**CNC flatbed router for sign makers**

**Who needs it and why**
- Sign and display shops cut whole sheets of plastic, wood board, composite panel and aluminium.
- They want to load a sheet, start the job and leave the machine to change its own tools.

**Work**
- Working area 2500 x 1540 mm; whole 2440 x 1220 mm sheets, up to 150 kg on the table
- Material up to 100 mm thick passes under everything that moves
- 400 N side force at the cutter, pushing it aside by no more than 0.1 mm
- Six tools in the customer's ISO 30 holders, up to 2 kg each; 12 mm cutters; at least 20,000 rpm
- Travel at 20 m/min over the table, 8 m/min vertically

**Site**
- Floor length 4.3 m with all movement; width 2.45 m, for transport
- Under 1500 kg, placed by fork-lift
- 10 to 35 °C, fine dust and chips
- 400 V three-phase, 32 A; 11 kW connected
- Air 6 bar, 10 mm hose; vacuum pump 0.3 bar below atmosphere, 50 mm hose; overhead dust duct, 75 mm hose

**Safety**
- Electrics and stopping to EN 60204-1
- Nothing drops when power fails; no tool release while the spindle turns
- An operator may lean on the controls with 300 N
- The installer supplies the area guarding

**Business**
- 50 machines a year
- Price EUR 75,000; build cost EUR 40,000

**Our means**
- A machine builder's shop: assembly, turning, welding, milling, sawing, routing. Regular suppliers cover castings, sheet work, extrusions, gears, grinding, plastics, coating and electronics.

---

**Floor length picks the layout**

A table that carries the sheet under a fixed bridge needs twice its travel: 2 x 2500 = 5.0 m of floor, and I have 4.3 m. So the sheet lies still and a gantry travels over it. The head crosses on the gantry's beam and a slide carries the spindle up and down.

The base could be cast, but at 50 a year a 3 m pattern is hard to pay back within EUR 40,000. I weld it from S235 hollow sections. Welding distorts, so the beds for the long rails go on as flat bar and are milled afterwards, each with a shoulder that sets its rail straight. The deck's supports are faced in the same work.

The rails hang under the side tubes, where chips cannot settle on them. The gantry wraps round and carries two size 25 blocks a side, 350 mm apart. At the top of a 100 mm sheet, 400 N along the bed acts 228 mm above the drive screws that resist it: 400 x 228 / 350 = 261 N on a block, even if one side takes it all.

**A long screw that must not whirl**

A rack and pinion would cover the length, but its teeth lie open to dust and any backlash shows in the cut when the force reverses. I prefer preloaded ball screws. A 32 x 25 screw must make 800 rpm for 20 m/min. At 3212 mm long, with a core of about 28 mm and both ends held, its safe speed, a fifth below whirling, is 21.9 x 10^7 x 28 / 3212² = 590 rpm. So the screw stands still, stretched with 3 kN, and the nut turns in two 7009 bearings.

One screw at one side would leave the far rail to follow. The rails are 1530 mm apart and the blocks 350, so slack at the blocks grows 4.4 times across the table. I drive both sides.

Each side has a 750 W servo and a 20:60 belt: 2.4 N m x 3 x 2π / 0.025 m x 0.9 = 1.6 kN, or 3.2 kN together. With about 270 kg moving, and about 450 kg more for the inertia of the nuts, pulleys and rotors, both estimates, that leaves (3200 - 400) / 720 = 3.9 m/s² while cutting. The motor's 3000 rpm gives 25 m/min.

Across the beam the 25 x 25 screw spans 1.9 m and may turn: its safe speed is near 1350 rpm and it needs 1000 at 25 m/min. Coupled directly, its servo would give 540 N, which leaves little beside 400 N of cutting. The same belt stage raises that to 1.6 kN and lets the motor lie inside the beam, so one cover shape fits both ends of the gantry.

**Keeping the cutter where it belongs**

The beam is a 300 x 150 x 5 steel section. Pushed along the table at mid-span it bends 400 x 1850³ / (48 x 210,000 x 1.81 x 10^7) = 0.014 mm. Aluminium of the same section would give 0.042 mm. Its end faces are milled after welding, square to the rail seats.

The gantry sides are 20 mm 6061 tooling plate, cut on a router with their dowel holes and bearing bore in one set-up. Flat plates sway across the table, so each gets two 20 x 80 ribs. They raise the section's second moment about thirtyfold if the screwed joints do not slip. I estimate 10 N/µm across the table, so 0.04 mm at 400 N, still to be tested.

On the head, the slide's four size 20 blocks stand 200 mm apart both ways. The cutter's tip is 340 mm below their middle: 400 x 340 / 200 = 680 N from the tilt, shared by two blocks. A 20 x 5 screw with a 400 W servo gives 1.4 kN and, held to 2000 rpm, 10 m/min. Slide and tool weigh about 36 kg, which asks 353 N x 0.005 / 2π = 0.28 N m of the brake; it has 1.3.

A 12 mm cutter at 400 N needs 2.4 N m, which is 5 kW at 20,000 rpm. I buy an air-cooled 7.5 kW ISO 30 spindle for 24,000 rpm; at full speed it could give 3.0 N m, but the connected load allows 2.2, so the 400 N cut runs nearer 20,000 rpm.

Six acetal forks at 98 mm pitch hold the tools in front of the deck. The spindle pushes a holder in sideways past two sprung fingers. The dust foot rides on two air cylinders: 6 bar lifts it clear for a tool change and 0.6 bar lets it float on the sheet.

**Holding the sheet**

A 20 mm steel plate of deck size weighs 1530 x 3283 x 20 mm³ x 7.85 g/cm³ = 790 kg, half my allowance. Nine hollow 6063 planks weigh about 200 kg (2470 mm² x 3.28 m x 2.7 x 9) and bring their own air ducts and T-slots. At 450 planks a year, nearly 1.5 km, our own extrusion die is reasonable.

A PVC manifold joins the planks into five zones, each with a valve whose handle stands behind the rear plate. Suction draws through a porous MDF spoilboard. If the full 0.3 bar arrives and friction is 0.3, holding against 400 N takes 400 / 0.3 / 30,000 Pa = 0.044 m², a piece about 210 mm square. Smaller pieces need lighter cuts or, with the spoilboard off, clamps in the T-slots.

**Covers, controls and cables**

The gantry covers are vacuum formed in ABS, 100 a year from one mould. Most other covers are laser-cut and folded, without press tools. 

A console on the table's side would have to stand clear of the moving gantry and would add to the transport width. It stands on its own post instead, bolted to the floor. The control cabinet fills the bay between the front legs, with filtered air. I estimate 470 W of losses and a 13 K rise, to be tested.

Motor cables, signals and air leave the base through the right side panel, follow a chain on a low tray and rise inside the right gantry cover; most go on through or along the beam. A second chain serves the head; an arched third takes the spindle cable. The three stop buttons act on a safety relay, which brakes the drives and after 3 s removes their torque. The tool-release valve gets power only through a standstill monitor.

**Putting it together**

Rails go on the milled base first. Each nut drive is built on its screw and brought in from the side through a slotted end plate, then anchored and stretched. The finished deck is lowered on. The beam is hung on the right gantry side, the left side is brought up to it, and head, chains, covers and cabinet follow. For service, the front panel opens the cabinet and a hatch behind the beam reaches the servo's plug.

**Against the brief**

- Working area: met. The spindle covers 2500 x 1540 clear of the rack; the spoilboard is 2440 x 1499.5, so a narrow border is bare deck.
- Material height: met, 132 mm under the beam, if the customer's dust hose is hung clear of the sheet.
- 150 kg of sheet: carried on seven cross members. Even one alone would see only 1472 x 1430 / 4 / 28,800 = 18 N/mm², against 235 for S235; deck flatness under load to be tested.
- 0.1 mm at 400 N: to be tested.
- Tools: six pockets, 24,000 rpm, met. Changing 2 kg tools is to be tested.
- Speeds: 25 and 10 m/min, met by the drives' ratings.
- Floor: about 3.8 m long, plus about 0.1 m where the dust hose bulges; 2.22 m wide with the head at its left stop, the console and the stop post travelling apart. The width is met; the length is met only without the customer's hose to the overhead duct, which hangs behind the machine. The console's stand reaches 0.82 m in front of the deck, so with it the length is 0.82 + 3.45 = 4.27 m. Another 0.4 m forward would make that 4.67 m. The hose is drawn back to about 3.90 m, and 0.82 + 3.90 = 4.72 m misses the 4.3 m. It must be led up nearer the machine, unless the buyer says that it doesn't count; I have yet to ask.
- Mass: 1200 kg is my working estimate; a sum of the pieces comes nearer 1370. Both are under 1500; to be weighed. Two channels take the forks, with the gantry run to the front; the strength of their 3 mm sheet and welds in a lift has still to be worked out.
- Power: 7.5 + 2.25 + 0.4 + 0.24 = 10.4 kW of motor and control ratings. The cabinet's 0.47 kW leaves 0.1 kW for motor losses, so full load would pass 11 kW. The inverter is therefore set to hold the spindle to 5.5 kW, which leaves 2.1 kW; input with motor losses is to be tested against 11 kW. The fullest phase takes 18 + 2 x 5 = 28 A of the 32 if it feeds no more than two servo drives and not the 24 V supply, which the wiring diagram must fix.
- Air, vacuum and dust connections: a G1/4 regulator for the 10 mm hose, a 50 mm outlet and a 75 mm elbow, met.
- Heat and dust: to be tested.
- EN 60204-1, including stopping: to be tested.
- Nothing drops: the vertical brake has over four times the holding torque it needs; catching a moving slide is to be tested. A sprung clamp keeps the tool, and the dust foot's valve lifts it when the current goes.
- No tool release while turning: to be tested with the standstill monitor.
- Leaning on the controls: to be tested, with the floor anchors fitted. Loose, the 40 kg console tips at 40 x 9.81 x 0.3 / 1.03 = 114 N.
- Cost: not costed, so EUR 40,000 isn't shown; that takes a priced parts list and our shop hours. Welded tube, shared gantry parts, one cover mould and folded sheet serve it.

Two things here could hurt someone. The stop button on the console is out of reach from the zone valves, so two more are in series with it: one on the rear plate, under the valves' handles, and one on a post bolted to the floor at the machine's right, 0.55 m outside the gantry's path. Rubber covers for the leads that cross the floor are to go in the box, but aren't in the model yet. The two horizontal axes have no brakes, so after torque is removed only friction and the buffers would stop them. I buy drives that short the motor windings when torque or power goes; the run-on is to be tested.

One weak spot stays open. The end plates' ears pass yield if peak thrust adds to screw tension and their lower edge carries it alone: (4800 + 3000) x 85 / (115 x 12² / 6) = 240 N/mm², against 235. Before release they need thicker plate or a rib down to the rail tube, and then a load test.

**How far the gantry runs on**

The test of the drives' braking, from full speed and with the power cut, holds up the machine's release. The spindle's limit is set at installation.

design.py (build123d, millimetres) builds the pieces and their assembly, and ends with product, the parts list, where each made piece names the folder of its shop programs. Its other words: bodies: what moves as one, the first standing still; joins: how the copies of a body hold; joints: a tree, each at 0 in the pose drawn; after: joints that move first; holds_by: the pair that keeps a setting, or hand, or load; stops: copies that meet at the end of a range; couples: gears, screws, belts and cables; cables: drawn only; order: each copy with the way it comes from, and how far; show: about six seconds of the product at work; carries: the load of its use; yearly: how many are made in a year; spec: the ratings, loads, sizes and flows of such a product; drives: what moves each axis; tools: tool points with their payload; unit: two parts of one bought reducer or screw. Part 1 of 6:

FILE: design.py
"""Three-axis flatbed CNC router, 2500 x 1540, with vacuum deck, six-tool rack and pedestal console.

The machine's X axis (gantry) runs along y, its Y axis (carriage) along x, its Z axis (slide) along z.
"""

import math
from functools import cache

from build123d import *


RIGHT, LEFT, BACK, FRONT, UP, DOWN = (1, 0, 0), (-1, 0, 0), (0, 1, 0), (0, -1, 0), (0, 0, 1), (0, 0, -1)
ORIGIN = [(0, 0, 0)]
PITCH = {3: 0.5, 4: 0.7, 5: 0.8, 6: 1, 8: 1.25, 10: 1.5, 12: 1.75, 20: 2.5}
CLEAR = {3: 3.4, 4: 4.5, 5: 5.5, 6: 6.6, 8: 9, 10: 11}
CLINCH = {4: (5.4, 7.9, 2), 6: (8.7, 11, 4)}  # self-clinching nuts: shank, body, height
PANEL_HOLE = {5: 6.5, 6: 7.5}  # wide enough for the tolerance of folded, welded and long jig-drilled work
THICK_WASHER = {5: 2, 6: 3}
COUNTERBORE = {5: 9.5, 6: 11, 8: 15, 10: 18}
SINK, BLOCK_SINK = {6: 10, 8: 9, 10: 10}, {20: 5.2, 25: 7}  # depths of counterbores, by thread and by size of guide block


def both(half, middle=0):
    """Two values, one to each side of a middle."""
    return (middle - half, middle + half)


def row(count, pitch, middle=0):
    """Evenly spaced values about a middle."""
    return tuple(middle + (k - (count - 1) / 2) * pitch for k in range(count))


def grid(*axes):
    """The points at all the given x, y and z."""
    xs, ys, zs = (a if isinstance(a, tuple) else (a,) for a in axes)
    return [(x, y, z) for x in xs for y in ys for z in zs]


def shifted(points, x=0, y=0, z=0):
    return [(a + x, b + y, c + z) for a, b, c in points]


def polar(radius, angle):
    return radius * math.cos(math.radians(angle)), radius * math.sin(math.radians(angle))


def bolt_circle(d, z, angles=(45, 135, 225, 315)):
    return [(*polar(d / 2, angle), z) for angle in angles]


# ---- Deck
DECK_Z, DECK_L = 900, 3300
MID_Y = DECK_L / 2
PLANKS, PLANK_W, PLANK_H, PLANK_WALL, PLANK_GAP = 9, 170, 50, 4, 0.4
PLANK_X = row(PLANKS, PLANK_W)
PLANK_Z, EDGE_X = DECK_Z - PLANK_H, PLANKS * PLANK_W / 2
SLOT_MOUTH, SLOT_WIDE, SLOT_FLOOR, SLOT_LIP = 5, 11, 26, 42  # half widths and heights of a T-slot
STRIP_W, STRIP_R, STRIP_DROP, STRIP_PORT = 95, 60, 20, (72, 26)
STRIP_LIP, STRIP_LIP_T, STRIP_SCREW_Y = 38, 6, row(17, 200)
CAP_T, GASKET_T, GASKET_FITTED = 6, 3, 2.5  # rubber of 40 Shore A, squeezed by a sixth
PLANK_L = DECK_L - 2 * (CAP_T + GASKET_FITTED)
PLANK_BOSS_X, PLANK_BOSS_H, PLANK_WEB_H, PLANK_INLET_X, PLANK_INLET_D = 72, 12, 21, both(16), 18
SLOT_X, SLOT_PORT, SLOT_PORT_D = row(PLANKS + 1, PLANK_W), (18, 24), 10  # a screw port runs along each side of a T-slot
CAP_SCREWS = [point for x in SLOT_X for point in grid(both(SLOT_PORT[0], x), 0, SLOT_PORT[1])] + grid(both(EDGE_X + STRIP_PORT[0]), 0, STRIP_PORT[1])
CAP_NOTCH_X, CAP_NOTCH_Z = both(9, EDGE_X + 76), -5
PAD_LEAD, PAD_LEAD_D = (1.5 * PLANK_W, 0, -5), 3  # where the touch pad's lead passes the cap
PAD_AT, PAD_PLANK, PAD_T, PAD_SCREW_X = (320, 75, DECK_Z), 6, 8, both(27)
SPOIL_L, SPOIL_W, SPOIL_STRIP_W, SPOIL_GAP, SPOIL_T, SPOIL_Y = 2440, 1220, 280, 1, 18, 1385
WORK_W, WORK_L, WORK_T, WORK_AT = 1185, 1600, 3, (152, 1500)
SUCTION_D, SUCTION_HOLES = 6.5, grid(PLANK_INLET_X, row(12, 200, SPOIL_Y - MID_Y), PLANK_H)
PLENUM_W, PLENUM_L, PLENUM_DEPTH = 46, 2300, 2  # under the spoilboard, over each plank's suction holes
MANIFOLD_L, MANIFOLD_W, MANIFOLD_T, LID_T, MANIFOLD_Y = 1450, 110, 20, 10, 3210
MANIFOLD_Z = PLANK_Z - MANIFOLD_T - LID_T
MANIFOLD_SCREW_Y, MANIFOLD_HOLE, MANIFOLD_PORT_D = both(44), 9, 52  # the wide holes let the PVC grow with heat
SEAL_D, SEAL_CORD, GROOVE_W, GROOVE_DEPTH = 60, 4, 5, 3.1  # an O-ring round each plank's inlets, squeezed by 22%
ZONES, ZONE_W, ZONE_DEPTH = ((-595, 226), (-255, 226), (0, 96), (255, 226), (595, 226)), 56, 12  # middle, length
VALVE_X, VALVE_L, VALVE_SPIGOT = row(len(ZONES), 270), 90, 32
VALVE_BORE, VALVE_BALL, VALVE_STEM, VALVE_NECK, VALVE_REACH = 25, 40, 14, 22, 100  # the necks reach out through the rear plate
HEADER, HEADER_WALL, HEADER_L, OUTLET_D, OUTLET_WALL, OUTLET_L, OUTLET_X = 80, 5, 1180, 50, 3, 70, 405

# ---- Base
FRAME_X, FRAME_Y = 715, 25
FRAME_L = DECK_L - 2 * FRAME_Y
TUBE, TUBE_WALL, LONG_H, VENT_D = 100, 5, 150, 6.6
CROSS_W, CROSS_H, CROSS_WALL = 50, 100, 4
CROSS_Y = row(7, 490, MID_Y - 70)
TAB_W, TAB_T, PACKER_W, TAB_SCREW_Y, DECK_HOLE = 70, 10, 30, 40, 7
DECK_SCREW_Y = tuple(y + TAB_SCREW_Y for y in CROSS_Y[::2])
DECK_SCREW_X = tuple(x for middle in PLANK_X for x in both(PLANK_BOSS_X, middle))
LEG_X, LEG_Y, LEG_TOP = FRAME_X - TUBE / 2, (FRAME_Y + TUBE / 2, 2845), 590
BAY_X = FRAME_X - TUBE
FOOT_T, FOOT_W, FOOT_REACH, LEVELLER_X = 12, 120, 75, 85
TIE_Z, TIE_SCREW_X, TIE_SCREW_Y = 133, both(450), both(25)
RAIL_TUBE_X, RAIL_TUBE_Z = FRAME_X + TUBE / 2, 655
BED_W, BED_T = 40, 15
BED_L = 1620  # each bed is welded on in two lengths and then milled as one
X_RAIL_Z = RAIL_TUBE_Z - TUBE / 2 - BED_T
END_T, END_X, END_EAR_Z = 12, 830, 825
END_Y, END_TOP = FRAME_Y - END_T, LEG_TOP + LONG_H + CROSS_H
REGULATOR_AT, REGULATOR_SCREWS, REGULATOR_PORT_Y = (405, DECK_L - END_Y, 660), grid(both(28), 0, 0), 22
NETWORK_AT, NETWORK_L = (135, DECK_L - END_Y, 620), 30
SIDE_PANEL_T, SIDE_PANEL_Z = 3, 160
SIDE_PANEL = [(-10, 0), (38, 0), (38, 160), (-10, 320), (-10, LEG_TOP - SIDE_PANEL_Z)]  # outer face, from the legs' middle
SIDE_PANEL_L = (LEG_Y[1] - LEG_Y[0] - TUBE) / 2  # each side is folded in two lengths and butt welded
SIDE_PANEL_Y = both(SIDE_PANEL_L / 2, sum(LEG_Y) / 2)
FORK_Y, FORK_W, FORK_H, FORK_L = (865, 1712), 260, 62, 1400
PANEL_W, PANEL_T, PANEL_Z = 1410, 2, (105, 588)
LEDGE_W, LEDGE_D = 1200, 40
LEG_SCREW_X, LEG_SCREW_Z, PANEL_TIE_X = 685, (185, 575), row(3, 520)
PANEL_SCREWS = grid(both(LEG_SCREW_X), -PANEL_T, LEG_SCREW_Z) + grid(PANEL_TIE_X, -PANEL_T, TIE_Z)
ISOLATOR_Z, ISOLATOR_HOLE, ISOLATOR_PLATE_SCREWS, ISOLATOR_SCREWS = 320, 14, both(37), both(45)
LEG_PLUG_Z, LEG_PLUG_D = 90, 25
APRON_X, APRON_Z, APRON_L, APRON_T = 299, 828, 822, 2
APRON_OUT, APRON_FALL, APRON_H = 175, 50, 140
RACK_X, RACK_Z, RACK_L, RACK_T = -415, 942, 600, 3
RACK_OUT, RACK_H, POCKET_Y = 193, 232, -135
CHEEK_WINDOW = (-125, -20), (-205, -145)
RACK_SCREWS, RACK_EAR = grid(row(3, 250), -RACK_T, -RACK_H - 20), 40
RACK_EARS = grid(both(RACK_L / 2 - RACK_T - RACK_EAR / 2), -RACK_T, APRON_Z - RACK_Z - RACK_EAR / 2)
POCKET_X, EMPTY_POCKET = row(6, 98), 1
TOOL_FORK_W, TOOL_FORK_T = 76, 20
FINGER_T, FINGER_L, FINGER_BARB, FORK_RIB_T, FORK_CHANNEL = 6, 32, 0.75, 3.5, 51
TOOL_FORK_SCREWS = grid(both(25), -40, TOOL_FORK_T)
TAPER_D, TAPER_L, HOLDER_D, HOLDER_FLANGE, HOLDER_L, CUTTER_OUT = 31.75, 47.8, 50, 19, 60, 35  # ISO 30 (DIN 69871), ER32
TAPER_TIP = TAPER_D - TAPER_L * 7 / 24
VEE_D, VEE_W, VEE_Z = 44.3, 3.75, 11.1  # root and middle of the 60 degree gripper groove, DIN 69871

# ---- Bought guides, screws, bearings and motors
# Rail: width, height, counterbore and its depth, hole. Block: width, length, height, gap below, holes along and across, thread.
RAILS = {20: (20, 17.5, 9.5, 8.5, 6), 25: (23, 22, 11, 9, 7)}
BLOCKS = {20: (44, 77.5, 30, 4.6, 36, 32, 5), 25: (48, 84, 40, 5.5, 35, 35, 6)}
BLOCK_THREAD = {20: 6, 25: 8}
RAIL_PITCH, X_RAIL_L, Y_RAIL_L, Z_RAIL_L = 60, 3220, 1840, 580
DATUM_H = 3  # each rail is pushed against a milled shoulder
NUTS = {20: (36, 58, 47, 44, 10, 41, 6), 25: (40, 62, 51, 48, 10, 60, 6), 32: (50, 80, 65, 62, 12, 72, 8)}  # DIN 69051: body, flange, circle, flats, flange and body length, screw
NUT_ANGLES = (0, 45, 135, 180, 225, 315)
BEARINGS = {"7009": (45, 56, 75, 16), "7203": (17, 27, 40, 12), "7002": (15, 22, 32, 9), "6002": (15, 22, 32, 9)}  # bore, inner ring, outside, width
SERVOS = {750: (80, 70, 90, 19, 35, 135, 6), 400: (60, 50, 70, 14, 30, 155, 5)}  # flange, pilot, circle, shaft and its length, body length, screw
SPIGOT_PLAY, JOURNAL_GRIP = 0.04, 0.01  # on the diameter: a spigot in an H7 bore, a k5 journal in its bearing
CAP_GAP = 0.3  # a pair of bearings stands proud of its seat, so that the cap clamps the outer rings
SERVO_FLANGE_T, SERVO_PLUG = 8, 15
SOCKET_D, PLUG_D, PLUG_L, PLUG_THREAD = 18, 26, 30, 7
BELT_PITCH, BELT_W, BELT_T, BELT_CENTRES, PULLEY_W = 5, 25, 1.2, 146.5, 30  # belt 500-5M-25
SMALL_TEETH, LARGE_TEETH = 20, 60
CLAMP_HUB_D, CLAMP_HUB_L, MOTOR_PULLEY_Z = 40, 13, 17  # the teeth start this far from the servo's flange
CLAMP_SLIT, CLAMP_SCREW = 1, grid(14, 6, -7)
SMALL_D, LARGE_D = (round(teeth * BELT_PITCH / math.pi - 1.14, 1) for teeth in (SMALL_TEETH, LARGE_TEETH))
KEY_W, KEY_L, KEY_DEPTH = 5, 20, 3  # DIN 6885, for the Y screw's 14 mm end and the nut hub's thin wall
MOTOR_PLATE_W, MOTOR_PLATE_H, MOTOR_PLATE_T, BELT_TAKE_UP = 80, 140, 8, 6
MOTOR_POSTS, SPACER_D, WASHER_T, END_WASHER_T = grid(both(18), both(60), 0), 14, 1.6, 3
BUFFER_L, BUFFER_STUD = 25, {16: 10, 25: 18}  # length of the M6 stud, by diameter
SWITCH_L, SWITCH_STUD, SWITCH_HEX, SWITCH_LEAD = 38, 15, 17, 7
FLAG_L, FLAG_W, FLAG_T = 40, 20, 15

BEAM_Y, BEAM_Z, HEAD_X = 2840, 1200, -557
X_RANGE, Y_RANGE, Z_RANGE, FOOT_LIFT = (-2735, 25), both(770, -HEAD_X), (-240, 10), 150
OVERRUN = 5  # from the end of a working range to its buffer

# ---- X drive, from the screw's axis on the nut housing's front face
X_SCREW_X, X_SCREW_Z, X_LEAD = 786, 790, 25
ANCHOR_W, ANCHOR_H, DEAD_ANCHOR_T, LIVE_ANCHOR_T = 88, 64, 18, 55
ANCHOR_SCREWS = grid(both(30), both(22), 0)
ANCHOR_PIN_D, ANCHOR_PIN_L, ANCHOR_PIN_Z = 6, 60, 9
X_SCREW_L, X_SCREW_STUB, X_SCREW_END, COUNTER_WASHER_T = FRAME_L - DEAD_ANCHOR_T - 20, DEAD_ANCHOR_T - 1, 120, 3
SLEEVE_D, SLEEVE_L, SLEEVE_THREAD, SLEEVE_BORE, TOMMY_D, TOMMY_Z = 48, 105, 38, 24, 8.5, 85
HOUSING_T, HOUSING_R, HOUSING_MOUTH = 40, 54, 66
HUB_SHOULDER = HOUSING_T + CAP_GAP
HOUSING_LIP = HUB_SHOULDER - 2 * BEARINGS["7009"][3]
X_CAP_D, X_CAP_CIRCLE, BEARING_CAP_T = 106, 94, 5
HUB_BORE, HUB_SHOULDER_D, HUB_START, HUB_SEAT, HUB_FLANGE, HUB_END, NUT_PILOT = 35, 53, -44, -32, 49, 69, 5
HUB_RELIEF_D, HUB_RELIEF_W = 42.6, 3
HUB_KEY = HUB_SEAT + 17
X_BELT_ANGLE = -30
X_MOTOR = polar(BELT_CENTRES, X_BELT_ANGLE)
X_SPACER_L = MOTOR_PULLEY_Z - MOTOR_PLATE_T - HUB_SEAT
BELT_GUARD_R, BELT_GUARD_L, BELT_GUARD_NECK, BELT_GUARD_WALL, BELT_GUARD_EYE = 50, 135, 22, 2, 68
BELT_GUARD_ROOM = 1 - HUB_SEAT
BELT_GUARD_H = BELT_GUARD_ROOM + BELT_GUARD_WALL
BELT_GUARD_BOSS, BELT_GUARD_BOSS_D, BELT_GUARD_GRIP = (64, both(44)), 12, 30  # along and across the belt
BELT_GUARD_MOUTH = [(70, 60), (70, 32), (109, -22), (109, -60), (BELT_GUARD_L, -60), (BELT_GUARD_L, 60)]
LUG_W, LUG_H, LUG_T, LUG_X, LUG_STUD_Z = 30, 32, 20, 745, 18

# ---- Gantry, from the middle of the beam's front face
BEAM_L, BEAM_H, BEAM_D, BEAM_WALL = 1850, 300, 150, 5
PAD, PAD_W, Y_RAIL_Z = 25, 30, (-118, 88)
BEAM_END_T, PLATE_T, DOWEL_D = 15, 20, 8
SIDE_X = BEAM_L / 2 + BEAM_END_T
SHOE_Z, SHOE_Y, SHOE_L, SHOE_IN = X_RAIL_Z - BLOCKS[25][2] - BEAM_Z, 165, 410, 30
X_BLOCK_Y = both(175)
SHOE_SIDE_SCREWS = grid(SIDE_X + PLATE_T / 2 - RAIL_TUBE_X, row(4, 114), -PLATE_T)
HOUSING_FOOT_X, HOUSING_SIDE_Z = (845, 895), (-195, -95, 12)
GUARD_SCREW_X, GUARD_SCREW_Y, X_SWITCH_X = both(35, 25), both(135), 38
# Its upper part closes the cover round the Y belt, to a gap of 6.
GANTRY_SIDE = [(-30, SHOE_Z), (370, SHOE_Z), (370, -350, 40), (262, -200, 40), (262, 127, 42), (-82, 127, 42), (-82, -175, 40), (-30, -265, 40)]
BEAM_BOLTS, BEAM_DOWELS = grid(0, both(55, BEAM_D / 2), (-180, 5, 100)), grid(0, BEAM_D / 2, (-180, 105))
UPPER_WAY, LOWER_WAY = (120, 60, 44, 44), (130, -440, 70, 130)  # cable windows: y, z, width, height
RIB_L, RIB_T, RIB_H, RIB_Y, RIB_Z, RIB_HOLES = 580, 20, 80, (-18, 180), -350, row(6, 100)
RIB_SCREWS = shifted(grid(0, RIB_Y, RIB_HOLES), z=RIB_Z)
HAND_HOLE_AT, HAND_HOLE_D, HATCH_W, HATCH_SCREWS = (850, BEAM_D, -28), 92, 120, grid(both(48), 0, both(48))  # behind the Y servo's plug
Y_SCREW, Y_LEAD, Y_BELT_ANGLE = (-28, 32), 25, -45
Y_MOTOR = tuple(a + b for a, b in zip(Y_SCREW, polar(BELT_CENTRES, Y_BELT_ANGLE)))
Y_MOTOR_WINDOW, Y_SPACER_L, Y_BUFFER = 92, 12, (-63, -50)
CARTRIDGE_D, CARTRIDGE_FLANGE_D, CARTRIDGE_FLANGE_T, CARTRIDGE_CIRCLE, CARTRIDGE_MOUTH = 52, 76, 10, 64, 34
Y_BEARING_X = SIDE_X + PLATE_T + CARTRIDGE_FLANGE_T + CAP_GAP - 2 * BEARINGS["7203"][3]
Y_FLOAT = 0.6  # the right pair of bearings locates the screw; the left pair stands off the floor of its seat, and slides as the screw warms
Y_PULLEY_X = SIDE_X + PLATE_T + Y_SPACER_L + MOTOR_PULLEY_Z
# The cover's inside, from the middle of its lower rim: a belly and a taller column, each with its plan, crown and edge radius.
COVER_X, COVER_Y, COVER_Z, COVER_WALL, COVER_DRAFT, COVER_CREASE = 868, 90, -680, 3.5, 3, 10
BELLY = [(-331, 0, 66), (331, 0, 66), (331, 522, 156), (-331, 522, 156)], [(600, 132), (255, 192, 600), (-50, 182)], 42
COLUMN = [(-182, 24, 52), (182, 24, 52), (182, 817, 52), (-182, 817, 52)], [(900, 204), (635, 204, 150), (540, 170, 100), (415, 222, 150), (105, 222, 150), (-50, 178)], 29
COVER_STEP, COVER_NOTCH = (74, 530), (57, 150)  # where the rim is trimmed for the beam and for the cables
PILLARS = grid(0, both(60, COVER_Y), -310) + grid(0, COVER_Y, -535)
COVER_SCREWS = [(y - COVER_Y, z - COVER_Z, 0) for _, y, z in PILLARS]
INNER_PILLAR_L, OUTER_PILLAR_L, SHEET_T = 70, 130, 2
Y_TRAY_Y, Y_TRAY_H, Y_TRAY_SCREWS = (10, 135), 46, grid(row(4, 560), 28, SHEET_T)

# ---- Head, from the back of the carriage plate at the height of the beam's middle
HEAD_Y = -PAD - BLOCKS[20][2]
CARRIAGE_W, CARRIAGE_Z = 280, (-150, 510)
Y_BLOCK_X, Z_RAIL_X, Z_RAIL_Z, Z_BLOCK_Z = both(100), both(100), 150, (155, 355)
RISER_W, RISER_H, RISER_DOWELS = 30, 40, both(240)
HEAD_DOWEL_L, HEAD_DOWEL_OUT, DOWEL_DEPTH, DOWEL_FLOAT = 20, 8, 10, 3
SLIDE_Y, SLIDE_W, SLIDE_Z = -PLATE_T - RISER_H - BLOCKS[20][2], 250, (80, 420)
Y_BRACKET_L, Y_BRACKET_SCREWS = 40, grid(both(10), 0, both(26))
Z_SCREW_Y, Z_LEAD = -55, 5
SUPPORT_W, SUPPORT_Y, SUPPORT_SINK = 92, (-30, -PLATE_T - Z_SCREW_Y), 12
SUPPORTS = LOW_SUPPORT, TOP_SUPPORT, MOTOR_SUPPORT = (-145, 20, 25, 37), (240, 28, 25, 37), (330, 16, 36, 15)  # height, thickness, x of screws and dowels
HEAD_DOWELS = shifted(grid(Z_RAIL_X, -PLATE_T, RISER_DOWELS), z=Z_RAIL_Z) + [point for z, t, _, x in SUPPORTS for point in grid(both(x), -PLATE_T, z + t / 2)]
Z_MOUTH, Z_CAP_D, Z_CAP_CIRCLE, LOW_SEAT, Z_BUFFER_X = 27, 54, 44, 11, 38
Z_SCREW_Z = LOW_SUPPORT[0] + LOW_SUPPORT[1] - LOW_SEAT + BEARINGS["6002"][3]
Z_SCREW_L = TOP_SUPPORT[0] + TOP_SUPPORT[1] + CAP_GAP - 2 * BEARINGS["7002"][3] - Z_SCREW_Z
Z_BRACKET_Z, Z_BRACKET_H, Z_BRACKET_SCREWS = 145, 55, grid(both(28), 0, (10, 28))
COUPLING_Z, COUPLING_L = 286, 46
Y_SWITCH, Z_SWITCH_X, Z_LEAD_HOLE = (-40, 0, 125), -56, 300
# One switch at each end of the range; the lower one trips between the tool change and the buffer
Z_SWITCHES = grid(Z_SWITCH_X, -PLATE_T, (Z_BRACKET_Z + Z_BRACKET_H + Z_RANGE[1], Z_BRACKET_Z + Z_RANGE[0] - OVERRUN))
Z_PLUG_Z = MOTOR_SUPPORT[0] + MOTOR_SUPPORT[1] + SERVOS[400][5] - SERVO_PLUG
Z_CABLE_X, Z_CABLE_HOLE = 95, 30  # passes the Z servo's plug
TOP_PLATE_Y, TOP_SCREW_X = (-100, 190), (-120, -40, 40, 120)
SPINDLE_W, SPINDLE_BACK, SPINDLE_L, SPINDLE_BODY, NOSE_D, NOSE_Z = 120, 70, 450, (60, 380), 80, 10
SPINDLE_Y = SLIDE_Y - PLATE_T - SPINDLE_BACK
SPINDLE_FOOT_T, SPINDLE_PLUG_Z = 12, 175
SPINDLE_PORTS, SPINDLE_PORT_L = [(2 - SPINDLE_W / 2, y, z) for y, z in ((30, 400), (10, 400), (20, 422))], 12  # signals, release air, taper air
SPINDLE_SCREWS = grid(both(70), SPINDLE_BACK - SPINDLE_FOOT_T, row(3, 120, 230))
SPINDLE_DOWEL_D, SPINDLE_DOWELS = 6, grid(0, SPINDLE_BACK, both(120, 230))
HOOD_Z, HOOD_FRONT, HOOD_SCREWS = (250, 460), -108, grid(0, -30, (270, 360))
CYLINDER_X, CYLINDER_Y, CYLINDER_BRACKET_W, CYLINDER_BRACKET_T = both(76), -150, 31, 22
ROD_PORT, FOOT_SENSOR, CAP_PORT = 12, 180, 203  # heights on a cylinder
CYLINDER_SCREWS = grid(both(8), SLIDE_Y - PLATE_T / 2 - CYLINDER_Y, -CYLINDER_BRACKET_T)
DUST_Z, DUST_T, DUST_W, DUST_HOLE, STUB_Y, BRUSH_H = -110, 10, 130, 90, -135, 30
BRUSH_SCREWS = grid(both(45), STUB_Y / 2, -3)
HOSE_D, STUB_WALL, STUB_L, STUB_LEAN, CLIP_W = 75, 2.5, 40, 30, 12
RED_W, RED_Z, RED_Y, RED_D, RED_T = 208, (32, 268), -110, 60, 3
RED_SCREWS, TERMINAL_SCREWS = grid(0, -PLATE_T / 2, (60, 240)), grid(0, -78, (90, 180))
TERMINAL_W, TERMINAL_Z = 70, (70, 200)
ELBOW, ELBOW_R, ELBOW_IN, ELBOW_OUT = (200, 95, 484), 75, 40, 60
ELBOW_BRACKET_T, ELBOW_FLANGE_Y, ELBOW_SCREWS = 3, 115, grid(0, -PLATE_T / 2, (230, 350, 470))

# ---- Cable chains and the lanes in them: offset from the middle, diameter
LANES = {"left switch": (-47, 4), "left X": (-38, 11), "Y": (-25, 11), "right X": (-12, 11), "Z": (1, 11),
         "signals": (13, 9), "air": (23, 8), "spindle": (36, 14), "right switch": (47, 4)}
CHAIN_H, CHAIN_SIDE, CHAIN_BAR = 36, 6, 3
X_CHAIN_X, X_CHAIN_W, X_CHAIN_Y, X_CHAIN_FIXED, X_CHAIN_END = 790, 116, 3230, 1800, 110
X_TRAY_W, X_TRAY_H, X_TRAY_L, X_TRAY_Y, TRAY_ARM_Y = 132, 45, 1560, 2520, row(3, 420, 2320)
TRAY_ARM_L, TRAY_ARM_W, TRAY_ARM_T, TRAY_ARM_X = 200, 50, 8, 755
TRAY_SCREW_X = (668, 686)
X_CHAIN_Z = (SIDE_PANEL_Z + SHEET_T + CHAIN_H / 2, BEAM_Z + SHOE_Z - PLATE_T - SHEET_T - CHAIN_H / 2)
Y_CHAIN_W, Y_CHAIN_Y, Y_CHAIN_X, Y_CHAIN_FIXED, Y_CHAIN_END, Y_LANES = 64, 130, -275, 0, 195, -20
Y_CHAIN_Z = (BEAM_H / 2 + SHEET_T + CHAIN_H / 2, CARRIAGE_Z[1] - CHAIN_H / 2)
Z_CHAIN_W, Z_CHAIN_H, Z_CHAIN_R, Z_CHAIN_Z, Z_CHAIN_DROP = 55, 30, 205, 607, 280
Z_CHAIN_Y = Y_CHAIN_Y + Y_LANES + LANES["spindle"][0]
Z_END_SCREWS, Z_END_T, Z_END_H = grid(both(15), HOOD_FRONT, HOOD_Z[0] + 25), 8, 40
X_CHAIN_SCREWS, Y_CHAIN_SCREWS, Z_CHAIN_SCREWS, CHAIN_SCREW_IN = both(35), both(15), both(38), 20
RISER_X, PORT_Y, PORT_Z, PORT_W, PORT_H, PORT_R = 912, 1560, 200, 140, 36, 10  # where the lanes rise into the gantry and pass the side panel

# ---- Cabinet, from the middle of its front lower edge
CABINET_Y, CABINET_Z, CABINET_D, CABINET_H, CABINET_SIDE_T = FRAME_Y + 4, TIE_Z + CROSS_W / 2, 258, 428, 3
SHIM_T = 2  # the gap to each leg; the shims are picked to suit the welded frame
CABINET_X = BAY_X - SHIM_T - CABINET_SIDE_T
CABINET_RIM, DOOR_SEAL_W, DOOR_SEAL_T = 16, 12, 6  # the foam is squeezed by a third
CABINET_SCREW_Z = (210, 530)
GEAR_W, GEAR_Z, GEAR_T, GEAR_PILLAR_L = 1180, (65, 408), 4, 20
GEAR_Y = CABINET_D - SHEET_T - GEAR_PILLAR_L - GEAR_T
GEAR_SCREWS = grid(row(3, 575), 0, (78, 396))
ENTRY_X, ENTRY_W, ENTRY_H, ENTRY_T, ENTRY_SCREW_X = (-220, 300), 108, 22, 10, both(66)
GLAND_X, GLAND_D, MAINS_D = 440, 25, 16
POWER_LOOM = {1: 5, 2: 9, 3: 10, 4: 11}  # diameter by the number of 6 mm2 cores
EARTH_X, EARTH_Z, LUG_RING_T, LUG_REACH = 385, 105, 1.5, 20
PANEL_EARTH = (325, 0, 287)
FAN, FAN_T, FAN_PITCH, FAN_SCREWS = 120, 38, 130, grid(both(52.5), both(52.5), 0)
# The air comes in through two filters under the floor on the left, and leaves through two in the right side
FANS, OVER_FANS_Z = grid(row(2, FAN_PITCH, -465), 165, SHEET_T), 230
FILTER_T, EXHAUST_Y, EXHAUST_Z, GRILLE, GRILLE_L, GRILLE_W = 14, 165, row(2, FAN_PITCH, 285), row(7, 13), 90, 8
DEVICES = {  # width, height, depth; x and z of each copy
    "Braking resistor": ((50, 180, 30), [(-555, 260)]),
    "Motion controller": ((100, 120, 90), [(-460, 300)]),
    "Servo drive": ((60, 160, 150), [(x, 300) for x in row(4, 80, ENTRY_X[0])]),
    "Spindle inverter": ((140, 250, 170), [(30, 245)]),
    "Power supply": ((60, 125, 115), [(290, 305)]),
    "Safety relay": ((23, 100, 115), [(345, 305)]),
    "Standstill monitor": ((23, 100, 115), [(140, 165)]),
    "Contactor": ((55, 85, 95), [(395, 305), (465, 305)]),
    "Circuit breaker": ((72, 85, 75), [(540, 305)]),
    "Line filter": ((90, 100, 80), [(450, 150)]),
    "Terminal row": ((160, 50, 60), [(280, 150)]),
}
DEVICE_EAR, DEVICE_EAR_T = 7, 2
BOARD_T, BOARD_LIFT, STANDOFF_D = 1.6, 12, 4.2
IO_BOARD, IO_BOARD_AT, IO_BOARD_SCREWS = (120, 100), (180, 300), grid(both(55), both(45), 0)
IO_PLUGS = {"supply": (20, 41), "inputs": (-24, -41), "interlock": (12, -41), "outputs": (36, -41), "controller": (-20, 30)}

# ---- Console
CONSOLE_AT, CONSOLE_TURN, CONSOLE_Z = (-1672, -516), -2, 920
CONSOLE_W, CONSOLE_D, CONSOLE_H, CONSOLE_SLOPE = 400, 164, 114, 20
CONSOLE_PANEL = Pos(0, 0, CONSOLE_H) * Rot(CONSOLE_SLOPE, 0, 0)
CONSOLE_SCREWS = grid(both(186), (-17, 62), 0)
POST_D, POST_WALL, POST_WAY_D, POST_WAY_Z = 114.3, 3, 25, 40
STAND_D, STAND_T, CONSOLE_PLATE_T, CONSOLE_WAY_D = 600, 12, 5, 60
STAND_ANCHORS = bolt_circle(STAND_D - 60, 0)  # for M10 floor anchors
DISPLAY_AT, DISPLAY_W, DISPLAY_H, DISPLAY_SCREWS = (-76, 38), 135, 38, grid(both(88), both(27), 0)  # the dots cover 127 x 34
KEYS, KEY_HOLE, SWITCH_HOLE = grid(row(4, 37.5, -96), (-22, -54), 0), 16, 22
JOYSTICK_AT, START_AT, HOLD_AT, STOP_AT = (18, -48, 0), (77, 22, 0), (77, -43, 0), (145, 11, 0)
KEY_SWITCH_AT = (CONSOLE_W / 2 - 1, -30, 75)
KEY_BOARD, KEY_BOARD_X, KEY_BOARD_SCREWS = (100, 80), -110, grid(both(45), both(35), 0)
KEY_PLUGS = {"cable": (26, 31), "stop": (42, 14), "data": (42, -7), "display": (-20, 30), "keys": (-24, -32), "joystick": (4, -32), "buttons": (24, -32)}

# ---- Stop stations, one on the rear plate and one on a post beside the machine
STATION_W, STATION_D, STATION_EAR_T, STATION_SCREWS, STATION_LEAD = 70, 56, 4, both(44), 20
REAR_STATION_AT, SIDE_STATION_Z = (255, DECK_L - END_Y, 660), 890
STOP_POST_AT, STOP_POST_TOP, STOP_FOOT_W, STOP_FOOT_T = (1700, MID_Y), 960, 200, 10


# ---- Features

def block(xs, ys, zs, mode=Mode.ADD):
    with Locations((sum(xs) / 2, sum(ys) / 2, sum(zs) / 2)):
        Box(xs[1] - xs[0], ys[1] - ys[0], zs[1] - zs[0], mode=mode)


def facing(points, way):
    """A place at each point, its z along the way."""
    return [Plane(point, z_dir=way).location for point in points]


def carried(place, points):
    return [tuple((place * Pos(point)).position) for point in points]


def boss(points, way, d, length, mode=Mode.ADD):
    with Locations(facing(points, way)):
        Cylinder(d / 2, length, align=(Align.CENTER, Align.CENTER, Align.MIN), mode=mode)


def hole(points, way, d, depth):
    boss(points, way, d, depth, Mode.SUBTRACT)


def tapped(points, way, m, depth):
    """A blind thread, drilled three pitches deeper."""
    hole(points, way, m, depth)
    hole(points, way, m - PITCH[m], depth + 3 * PITCH[m])


def counterbored(points, way, m, depth, sink):
    hole(points, way, CLEAR[m], depth)
    hole(points, way, COUNTERBORE[m], sink)


def hole_and_slot(points, way, d):
    """Takes a pair of dowels: the hole locates, the slot only keeps it from turning."""
    hole(points[:1], way, d, DOWEL_DEPTH)
    with BuildSketch(Plane(points[1], x_dir=Vector(points[1]) - Vector(points[0]), z_dir=way)) as shape:
        SlotOverall(d + DOWEL_FLOAT, d)
    extrude(shape.sketch, DOWEL_DEPTH, mode=Mode.SUBTRACT)


def outline(corners, plane=Plane.XY):
    """A sketch through corners (u, v) or (u, v, radius)."""
    with BuildSketch(plane) as shape:
        with BuildLine():
            Polyline([corner[:2] for corner in corners], close=True)
        make_face()
        for u, v, radius in (corner for corner in corners if len(corner) == 3):
            fillet(shape.vertices().sort_by_distance((u, v, 0))[0], radius)
    return shape.sketch


def prism(corners, axis, span, mode=Mode.ADD):
    """An outline in (y, z), (x, z) or (x, y), extruded over a span of the third axis."""
    plane, way = {"x": (Plane.YZ.offset(span[0]), RIGHT), "y": (Plane.XZ.offset(-span[0]), BACK), "z": (Plane.XY.offset(span[0]), UP)}[axis]
    extrude(outline(corners, plane), span[1] - span[0], dir=way, mode=mode)


def oblong(us, vs, *radius):
    return [(u, v, *radius) for u, v in ((us[0], vs[0]), (us[1], vs[0]), (us[1], vs[1]), (us[0], vs[1]))]


def symmetric(half):
    """A whole outline from its right half."""
    return half + [(-u, *rest) for u, *rest in reversed(half)]


def hexagon(flats):
    return [polar(flats / math.sqrt(3), 30 + 60 * k) for k in range(6)]


def slots(points, length, width, span, mode=Mode.SUBTRACT, turn=0):
    with BuildSketch(Plane.XY.offset(span[0])) as shape:
        with Locations([point[:2] for point in points]):
            SlotOverall(length, width, rotation=turn)
    extrude(shape.sketch, span[1] - span[0], mode=mode)


def folded(path, t):
    """The section of a sheet that lies left of the path, with an inside bend radius of one thickness."""
    points = [Vector(point) for point in path]
    ways = [(b - a).normalized() for a, b in zip(points, points[1:])]
    near, far = [], []
    for point, before, after in zip(points, ways[:1] + ways, ways + ways[-1:]):
        mitre = Vector(UP).cross(before + after) * (t / (1 + before.dot(after)))
        turn = before.cross(after).Z
        radii = ((), ()) if abs(turn) < 1e-9 else ((2 * t,), (t,)) if turn > 0 else ((t,), (2 * t,))
        near.append((point.X, point.Y, *radii[0]))
        far.append((point.X + mitre.X, point.Y + mitre.Y, *radii[1]))
    return near + far[::-1]


def turned(profile, mode=Mode.ADD):
    """A profile of (diameter, z), revolved about z."""
    revolve(outline([(d / 2, *rest) for d, *rest in profile], Plane.XZ), Axis.Z, mode=mode)


def ring(bore, d, span):
    turned(oblong((bore, d), span))


def seat(d, mouth, floor):
    """The profile of a bearing seat with its lead-in."""
    lead = math.copysign(0.5, floor - mouth)
    return [(0, mouth), (d + 1, mouth), (d, mouth + lead), (d, floor), (0, floor)]


def box_tube(w, h, wall, axis, span):
    prism(oblong(both(w / 2), both(h / 2), 2 * wall), axis, span)
    prism(oblong(both(w / 2 - wall), both(h / 2 - wall), wall), axis, span, Mode.SUBTRACT)


def rail_holes(length):
    return row(int(length // RAIL_PITCH) + 1, RAIL_PITCH)


def rail_bar(size, length, w, h):
    """A bar under a rail, with the shoulder that sets the rail straight."""
    edge = -RAILS[size][0] / 2
    prism([(-w / 2, -h), (w / 2, -h), (w / 2, 0), (edge, 0), (edge, DATUM_H), (-w / 2, DATUM_H)], "x", both(length / 2))


def block_holes(size, z):
    return grid(both(BLOCKS[size][4] / 2), both(BLOCKS[size][5] / 2), z)


# ---- Base weldment

def leg(side=0):
    """Side -1 or 1 is a front leg, tapped for the front panel and the cabinet."""
    with BuildPart() as piece:
        box_tube(TUBE, TUBE, TUBE_WALL, "z", (FOOT_T, LEG_TOP))
        if side:
            hole(grid(side * (LEG_SCREW_X - LEG_X), -TUBE / 2, LEG_SCREW_Z), BACK, 5, TUBE_WALL)
            hole(grid(-side * TUBE / 2, 0, CABINET_SCREW_Z), (side, 0, 0), 5, TUBE_WALL)
        if side > 0:
            hole(grid(TUBE / 2, 0, ISOLATOR_Z), LEFT, ISOLATOR_HOLE, TUBE)
            hole(shifted(grid(TUBE / 2, 0, ISOLATOR_PLATE_SCREWS), z=ISOLATOR_Z), LEFT, 4, TUBE_WALL)
            hole(shifted(grid(-TUBE / 2, 0, ISOLATOR_SCREWS), z=ISOLATOR_Z), RIGHT, 4, TUBE_WALL)
            hole(grid(TUBE / 2, 0, LEG_PLUG_Z), LEFT, LEG_PLUG_D, TUBE_WALL)
    return piece.part


def make_left_leg():
    return leg(-1)


def make_right_leg():
    return leg(1)


def make_rear_leg():
    return leg()


def make_foot_plate():
    with BuildPart() as piece:
        half = FOOT_W / 2
        prism([(-half, -half, 8), (FOOT_REACH, -half), (FOOT_REACH, half), (-half, half, 8)], "z", (0, FOOT_T))
        boss(grid(FOOT_REACH, 0, 0), UP, FOOT_W, FOOT_T)
        hole(grid(LEVELLER_X, 0, 0), UP, 12, FOOT_T)
    return piece.part


def make_leg_tie():
    with BuildPart() as piece:
        box_tube(CROSS_H, CROSS_W, TUBE_WALL, "x", both(BAY_X))
        hole(grid(PANEL_TIE_X, -CROSS_H / 2, 0), BACK, 5, TUBE_WALL)
        hole(grid(TIE_SCREW_X, TIE_SCREW_Y, CROSS_W / 2) + grid(EARTH_X, 0, CROSS_W / 2), DOWN, 5, TUBE_WALL)
    return piece.part


def make_long_tube():
    with BuildPart() as piece:
        box_tube(TUBE, LONG_H, TUBE_WALL, "y", both(FRAME_L / 2))
        hole(grid(-TUBE / 2, 0, 0), RIGHT, VENT_D, TUBE_WALL)  # vent for welding
    return piece.part


def make_rail_tube():
    with BuildPart() as piece:
        box_tube(TUBE, TUBE, TUBE_WALL, "y", both(FRAME_L / 2))
        hole(grid(-32, 0, -TUBE / 2), UP, VENT_D, TUBE_WALL)  # vent for welding
    return piece.part


def make_rail_bed():
    with BuildPart() as piece:
        rail_bar(25, BED_L, BED_W, BED_T)
        hole(grid(rail_holes(X_RAIL_L / 2), 0, 0), DOWN, 6, BED_T)
    return piece.part


def make_cross_member():
    with BuildPart() as piece:
        box_tube(CROSS_W, CROSS_H, CROSS_WALL, "x", both(FRAME_X))
    return piece.part


def make_deck_tab():
    with BuildPart() as piece:
        block(both(FRAME_X), (15 - TAB_W, 15), (0, TAB_T))
        hole(grid(DECK_SCREW_X[1:-1], 0, 0), UP, DECK_HOLE, TAB_T)
    return piece.part


def make_deck_packer():
    with BuildPart() as piece:
        block(both(FRAME_X), both(PACKER_W / 2), (0, TAB_T))
    return piece.part


def end_plate(front):
    """Closes the tubes; its ears anchor the X screws, one of which is laid in through a slot."""
    with BuildPart() as piece:
        ear = RAIL_TUBE_Z - TUBE / 2 - LEG_TOP
        top, ear_top, screw = END_TOP - LEG_TOP, END_EAR_Z - LEG_TOP, X_SCREW_Z - LEG_TOP
        prism(symmetric([(FRAME_X, 0), (FRAME_X, ear, 5), (END_X, ear, 8), (END_X, ear_top, 3), (FRAME_X, ear_top, 5), (FRAME_X, top, 3)]), "y", (0, END_T))
        prism([(-END_X, screw - 11), (11 - X_SCREW_X, screw - 11, 10), (11 - X_SCREW_X, screw + 11, 10), (-END_X, screw + 11)], "y", (0, END_T), Mode.SUBTRACT)
        hole([(x - X_SCREW_X, 0, z + screw) for x, z, _ in ANCHOR_SCREWS], BACK, 8, END_T)
        hole([(x + X_SCREW_X, 0, z + screw) for x, z, _ in ANCHOR_SCREWS], BACK, CLEAR[8], END_T)
        if front:
            hole(shifted(RACK_SCREWS + RACK_EARS, RACK_X, RACK_T, RACK_Z - LEG_TOP), BACK, 6, END_T)
        else:
            half, stem = VALVE_NECK / 2 + 3, MANIFOLD_Z - VALVE_L / 2 - LEG_TOP
            for left, right in (both(half, x) for x in VALVE_X):
                prism([(left, top), (left, stem - half, 12), (right, stem - half, 12), (right, top)], "y", (0, END_T), Mode.SUBTRACT)
            hole(shifted(REGULATOR_SCREWS, -REGULATOR_AT[0], 0, REGULATOR_AT[2] - LEG_TOP), BACK, 5, END_T)
            hole(shifted(grid(0, 0, STATION_SCREWS), -REAR_STATION_AT[0], 0, REAR_STATION_AT[2] - LEG_TOP), BACK, 4, END_T)
            hole(grid(-NETWORK_AT[0], 0, NETWORK_AT[2] - LEG_TOP), BACK, SWITCH_HOLE + 0.5, END_T)
    return piece.part


def make_front_plate():
    return end_plate(True)


def make_rear_plate():
    return end_plate(False)


def side_panel(cable_port):
    with BuildPart() as piece:
        prism(folded(SIDE_PANEL, SIDE_PANEL_T), "y", both(SIDE_PANEL_L / 2))
        if cable_port:
            prism(oblong(both(PORT_W / 2, PORT_Y - SIDE_PANEL_Y[1]), both(PORT_H / 2, PORT_Z - SIDE_PANEL_Z), PORT_R), "x", (0, TUBE), Mode.SUBTRACT)
            hole(shifted(grid(TRAY_SCREW_X, TRAY_ARM_Y, 0), -LEG_X, -SIDE_PANEL_Y[1]), UP, CLINCH[6][0], SIDE_PANEL_T)
    return piece.part


def make_side_panel():
    return side_panel(False)


def make_port_panel():
    return side_panel(True)


def make_fork_channel():
    """Ties the side panels and takes a fork-lift's tine, once the gantry has been run to the front."""
    with BuildPart() as piece:
        prism(folded(symmetric([(FORK_W / 2, -FORK_H), (FORK_W / 2, 0)]), SIDE_PANEL_T), "x", both(FORK_L / 2))
    return piece.part


def make_tray_arm():
    """Welded under the chain tray, and screwed to the frame once the rail beds are milled."""
    with BuildPart() as piece:
        block(both(TRAY_ARM_L / 2), both(TRAY_ARM_W / 2), (-TRAY_ARM_T, 0))
        hole(shifted(grid(TRAY_SCREW_X, 0, 0), -TRAY_ARM_X), DOWN, PANEL_HOLE[6], TRAY_ARM_T)
    return piece.part


def make_x_chain_tray():
    with BuildPart() as piece:
        prism(folded(symmetric([(-X_TRAY_W / 2, X_TRAY_H), (-X_TRAY_W / 2, 0)]), SHEET_T), "y", both(X_TRAY_L / 2))
        hole(grid(X_CHAIN_SCREWS, X_CHAIN_FIXED + CHAIN_SCREW_IN - X_TRAY_Y, 0), UP, CLINCH[4][0], SHEET_T)
    return piece.part


def make_stop_lug():
    with BuildPart() as piece:
        block(both(LUG_W / 2), (0, LUG_T), (0, LUG_H))
        hole(grid(0, 0, LUG_STUD_Z), BACK, 6, LUG_T)
    return piece.part


def make_switch_flag():
    with BuildPart() as piece:
        block(both(FLAG_L / 2), both(FLAG_W / 2), (0, FLAG_T))
    return piece.part


# ---- Front of the base

def make_front_panel():
    """Its top edge is folded back into a ledge, by which it hangs on the cabinet's roof while the screws are out."""
    with BuildPart() as piece:
        top, relief = PANEL_Z[1], 3 * PANEL_T
        prism(oblong(both(PANEL_W / 2), PANEL_Z, 5), "y", (-PANEL_T, 0))
        block(both(LEDGE_W / 2 + 2 * PANEL_T), (-PANEL_T, 0), (top - relief, top), Mode.SUBTRACT)
        prism(folded([(LEDGE_D, top), (-PANEL_T, top), (-PANEL_T, top - relief)], PANEL_T), "x", both(LEDGE_W / 2))
        hole(PANEL_SCREWS, BACK, PANEL_HOLE[5], PANEL_T)
        hole([PANEL_EARTH], FRONT, 5, PANEL_T)
    return piece.part


def make_apron():
    with BuildPart() as piece:
        prism(folded([(-1, 0), (-APRON_OUT, -APRON_FALL), (-APRON_OUT, -APRON_H)], APRON_T), "x", both(APRON_L / 2 - APRON_T))
    return piece.part


def make_apron_floor():
    with BuildPart() as piece:
        block(both(APRON_L / 2 - APRON_T), (APRON_T - APRON_OUT, 0), (-APRON_H, APRON_T - APRON_H))
    return piece.part


def make_apron_cheek():
    with BuildPart() as piece:
        prism([(0, 0), (-APRON_OUT, -APRON_FALL, 2 * APRON_T), (-APRON_OUT, -APRON_H), (0, -APRON_H)], "x", both(APRON_T / 2))
    return piece.part


def make_tool_rack():
    with BuildPart() as piece:
        path = [(POCKET_Y, 0), (-RACK_OUT, 0), (-RACK_OUT, -RACK_H), (-RACK_T, -RACK_H), (-RACK_T, -RACK_H - 33)]
        prism(folded(path, RACK_T), "x", both(RACK_L / 2 - RACK_T))
        hole(grid(POCKET_X, POCKET_Y, 0), DOWN, HOLDER_D + 6, RACK_T)
        hole([point for x in POCKET_X for point in shifted(TOOL_FORK_SCREWS, x, POCKET_Y, -TOOL_FORK_T)], DOWN, CLEAR[5], RACK_T)
        hole(RACK_SCREWS, BACK, PANEL_HOLE[6], RACK_T)
    return piece.part


def make_rack_cheek():
    with BuildPart() as piece:
        prism([(POCKET_Y, 0), (-RACK_OUT, 0, 2 * RACK_T), (-RACK_OUT, -RACK_H, 2 * RACK_T), (-1, -RACK_H), (-1, APRON_Z - RACK_Z), (POCKET_Y + 40, APRON_Z - RACK_Z, 20)], "x", both(RACK_T / 2))
        prism(oblong(*CHEEK_WINDOW, 10), "x", both(RACK_T / 2), Mode.SUBTRACT)
    return piece.part


def make_rack_ear():
    with BuildPart() as piece:
        block(both(RACK_EAR / 2), (0, RACK_T), both(RACK_EAR / 2))
        hole(ORIGIN, BACK, PANEL_HOLE[6], RACK_T)
    return piece.part


def make_tool_fork():
    """Its rib lies in the holder's groove. The spindle pushes the holder in from the deck's side, past two fingers that give at about 50 N."""
    with BuildPart() as piece:
        half, mouth = TOOL_FORK_W / 2, VEE_D / 2 - FINGER_BARB
        finger = [(half, 22, 6), (27, 22, 2), (mouth, 7), (mouth, -7), (half - FINGER_T, -7, 5.5), (half - FINGER_T, -FINGER_L, 5.5)]
        prism(symmetric([(half, -52, 6), *finger, (14, -FINGER_L, 5.5), (14, -12)]), "z", (0, TOOL_FORK_T))
        hole(ORIGIN, UP, VEE_D, TOOL_FORK_T)
        slots(grid(0, FORK_CHANNEL / 2, 0), 2 * FORK_CHANNEL, FORK_CHANNEL, (0, TOOL_FORK_T - FORK_RIB_T), turn=90)
        hole(TOOL_FORK_SCREWS, DOWN, CLEAR[5], TOOL_FORK_T)
    return piece.part


# ---- Vacuum deck

def plank(outer=0, pad=False):
    """A two-chamber extrusion with half a T-slot on each edge. The deck's outer edge (-1 or 1) is tapped for the side strip."""
    with BuildPart() as piece:
        half, wall, span = PLANK_W / 2, PLANK_WALL, both(PLANK_L / 2)
        edge, neck, ports = half - PLANK_GAP / 2, half - SLOT_WIDE, both(half - SLOT_PORT[0])
        prism(symmetric([(edge, 0), (edge, SLOT_FLOOR), (neck, SLOT_FLOOR), (neck, SLOT_LIP), (half - SLOT_MOUTH, SLOT_LIP), (half - SLOT_MOUTH, PLANK_H)]), "y", span)
        chamber = [(6, wall), (PLANK_BOSS_X - 7, wall), (PLANK_BOSS_X - 7, PLANK_BOSS_H), (half - wall, PLANK_BOSS_H), (half - wall, SLOT_FLOOR - wall),
                   (neck - wall, SLOT_FLOOR - wall), (neck - wall, PLANK_H - wall), (wall / 2, PLANK_H - wall), (wall / 2, PLANK_WEB_H), (6, PLANK_WEB_H - 2)]
        for side in (-1, 1):
            prism([(side * x, z) for x, z in chamber], "y", span, Mode.SUBTRACT)
        boss(grid(ports, span[0], SLOT_PORT[1]), BACK, SLOT_PORT_D, PLANK_L)
        for side in (-1, 1):
            tapped(grid(ports, side * span[1], SLOT_PORT[1]), (0, -side, 0), 5, 14)
            hole(grid(side * PLANK_BOSS_X, STRIP_SCREW_Y if side == outer else tuple(y - MID_Y for y in DECK_SCREW_Y), 0), UP, 6, PLANK_BOSS_H)
        hole(SUCTION_HOLES, DOWN, SUCTION_D, wall)
        hole(grid(PLANK_INLET_X, MANIFOLD_Y - MID_Y, 0), UP, PLANK_INLET_D, wall)
        tapped(shifted(grid(0, MANIFOLD_SCREW_Y, 0), y=MANIFOLD_Y - MID_Y), UP, 6, 15)
        if pad:
            hole(shifted(grid(PAD_SCREW_X, 0, PLANK_H), PAD_AT[0] - PLANK_X[PAD_PLANK], PAD_AT[1] - MID_Y), DOWN, 4, wall)
    return piece.part


def make_deck_plank():
    return plank()


def make_left_plank():
    return plank(-1)


def make_right_plank():
    return plank(1)


def make_pad_plank():
    return plank(pad=True)


def make_side_strip():
    """Completes the outer T-slot; its round skirt shelters the X screw."""
    with BuildPart() as piece:
        wall, edge, span = PLANK_WALL, PLANK_GAP / 2, both(PLANK_L / 2)
        prism([(-STRIP_LIP, -STRIP_LIP_T), (wall, -STRIP_LIP_T, STRIP_LIP_T), (wall, SLOT_FLOOR - wall), (SLOT_WIDE + wall, SLOT_FLOOR - wall), (SLOT_WIDE + wall, PLANK_H - wall),
               (STRIP_W - wall, PLANK_H - wall, STRIP_R - wall), (STRIP_W - wall, -STRIP_DROP), (STRIP_W, -STRIP_DROP), (STRIP_W, PLANK_H, STRIP_R),
               (SLOT_MOUTH, PLANK_H), (SLOT_MOUTH, SLOT_LIP), (SLOT_WIDE, SLOT_LIP), (SLOT_WIDE, SLOT_FLOOR), (edge, SLOT_FLOOR), (edge, 0), (-STRIP_LIP, 0)], "y", span)
        prism([(x + STRIP_PORT[0], z + STRIP_PORT[1]) for x, z, _ in bolt_circle(18, 0, (0, 90, 180, 270))], "y", span)  # screw boss
        boss(grid(SLOT_PORT[0], span[0], SLOT_PORT[1]), BACK, SLOT_PORT_D, PLANK_L)
        for side in (-1, 1):
            tapped([(x, side * span[1], z) for x, z in (SLOT_PORT, STRIP_PORT)], (0, -side, 0), 5, 14)
        hole(grid(PLANK_BOSS_X - PLANK_W / 2, STRIP_SCREW_Y, 0), DOWN, PANEL_HOLE[6], STRIP_LIP_T)
    return piece.part

def deck_end(t):
    """The deck's whole outline, open at the T-slots."""
    with BuildPart() as piece:
        notch = [(CAP_NOTCH_X[0], -STRIP_DROP), (CAP_NOTCH_X[0], CAP_NOTCH_Z, 8), (CAP_NOTCH_X[1], CAP_NOTCH_Z, 8), (CAP_NOTCH_X[1], -STRIP_DROP, 3)]
        prism(symmetric([*notch, (EDGE_X + STRIP_W, -STRIP_DROP, 3), (EDGE_X + STRIP_W, PLANK_H, STRIP_R)]), "y", (0, t))
        slot = symmetric([(SLOT_WIDE, SLOT_FLOOR), (SLOT_WIDE, SLOT_LIP), (SLOT_MOUTH, SLOT_LIP), (SLOT_MOUTH, PLANK_H)])
        for middle in SLOT_X:
            prism([(x + middle, z) for x, z in slot], "y", (0, t), Mode.SUBTRACT)
        hole(CAP_SCREWS, BACK, PANEL_HOLE[5], t)
        hole([PAD_LEAD], BACK, PANEL_HOLE[6], t)
    return piece.part


def make_deck_cap():
    return deck_end(CAP_T)


def make_deck_gasket():
    return deck_end(GASKET_T)


def manifold_plate(t):
    prism(oblong(both(MANIFOLD_L / 2), both(MANIFOLD_W / 2), 8), "z", (0, t))
    hole(grid(PLANK_X, MANIFOLD_SCREW_Y, 0), UP, MANIFOLD_HOLE, t)


def make_vacuum_manifold():
    """Seals on each of the nine planks by itself; channels in its underside join them into five zones."""
    with BuildPart() as piece:
        manifold_plate(MANIFOLD_T)
        hole(grid(PLANK_X, 0, MANIFOLD_T), DOWN, SEAL_D + 2 * GROOVE_W, GROOVE_DEPTH)
        boss(grid(PLANK_X, 0, MANIFOLD_T), DOWN, SEAL_D, GROOVE_DEPTH)
        hole(grid(PLANK_X, 0, 0), UP, MANIFOLD_PORT_D, MANIFOLD_T)
        for middle, length in ZONES:
            slots(grid(middle, 0, 0), length, ZONE_W, (0, ZONE_DEPTH))
    return piece.part


def make_manifold_lid():
    with BuildPart() as piece:
        manifold_plate(LID_T)
        hole(grid(VALVE_X, 0, 0), UP, VALVE_SPIGOT + 0.2, LID_T)
    return piece.part
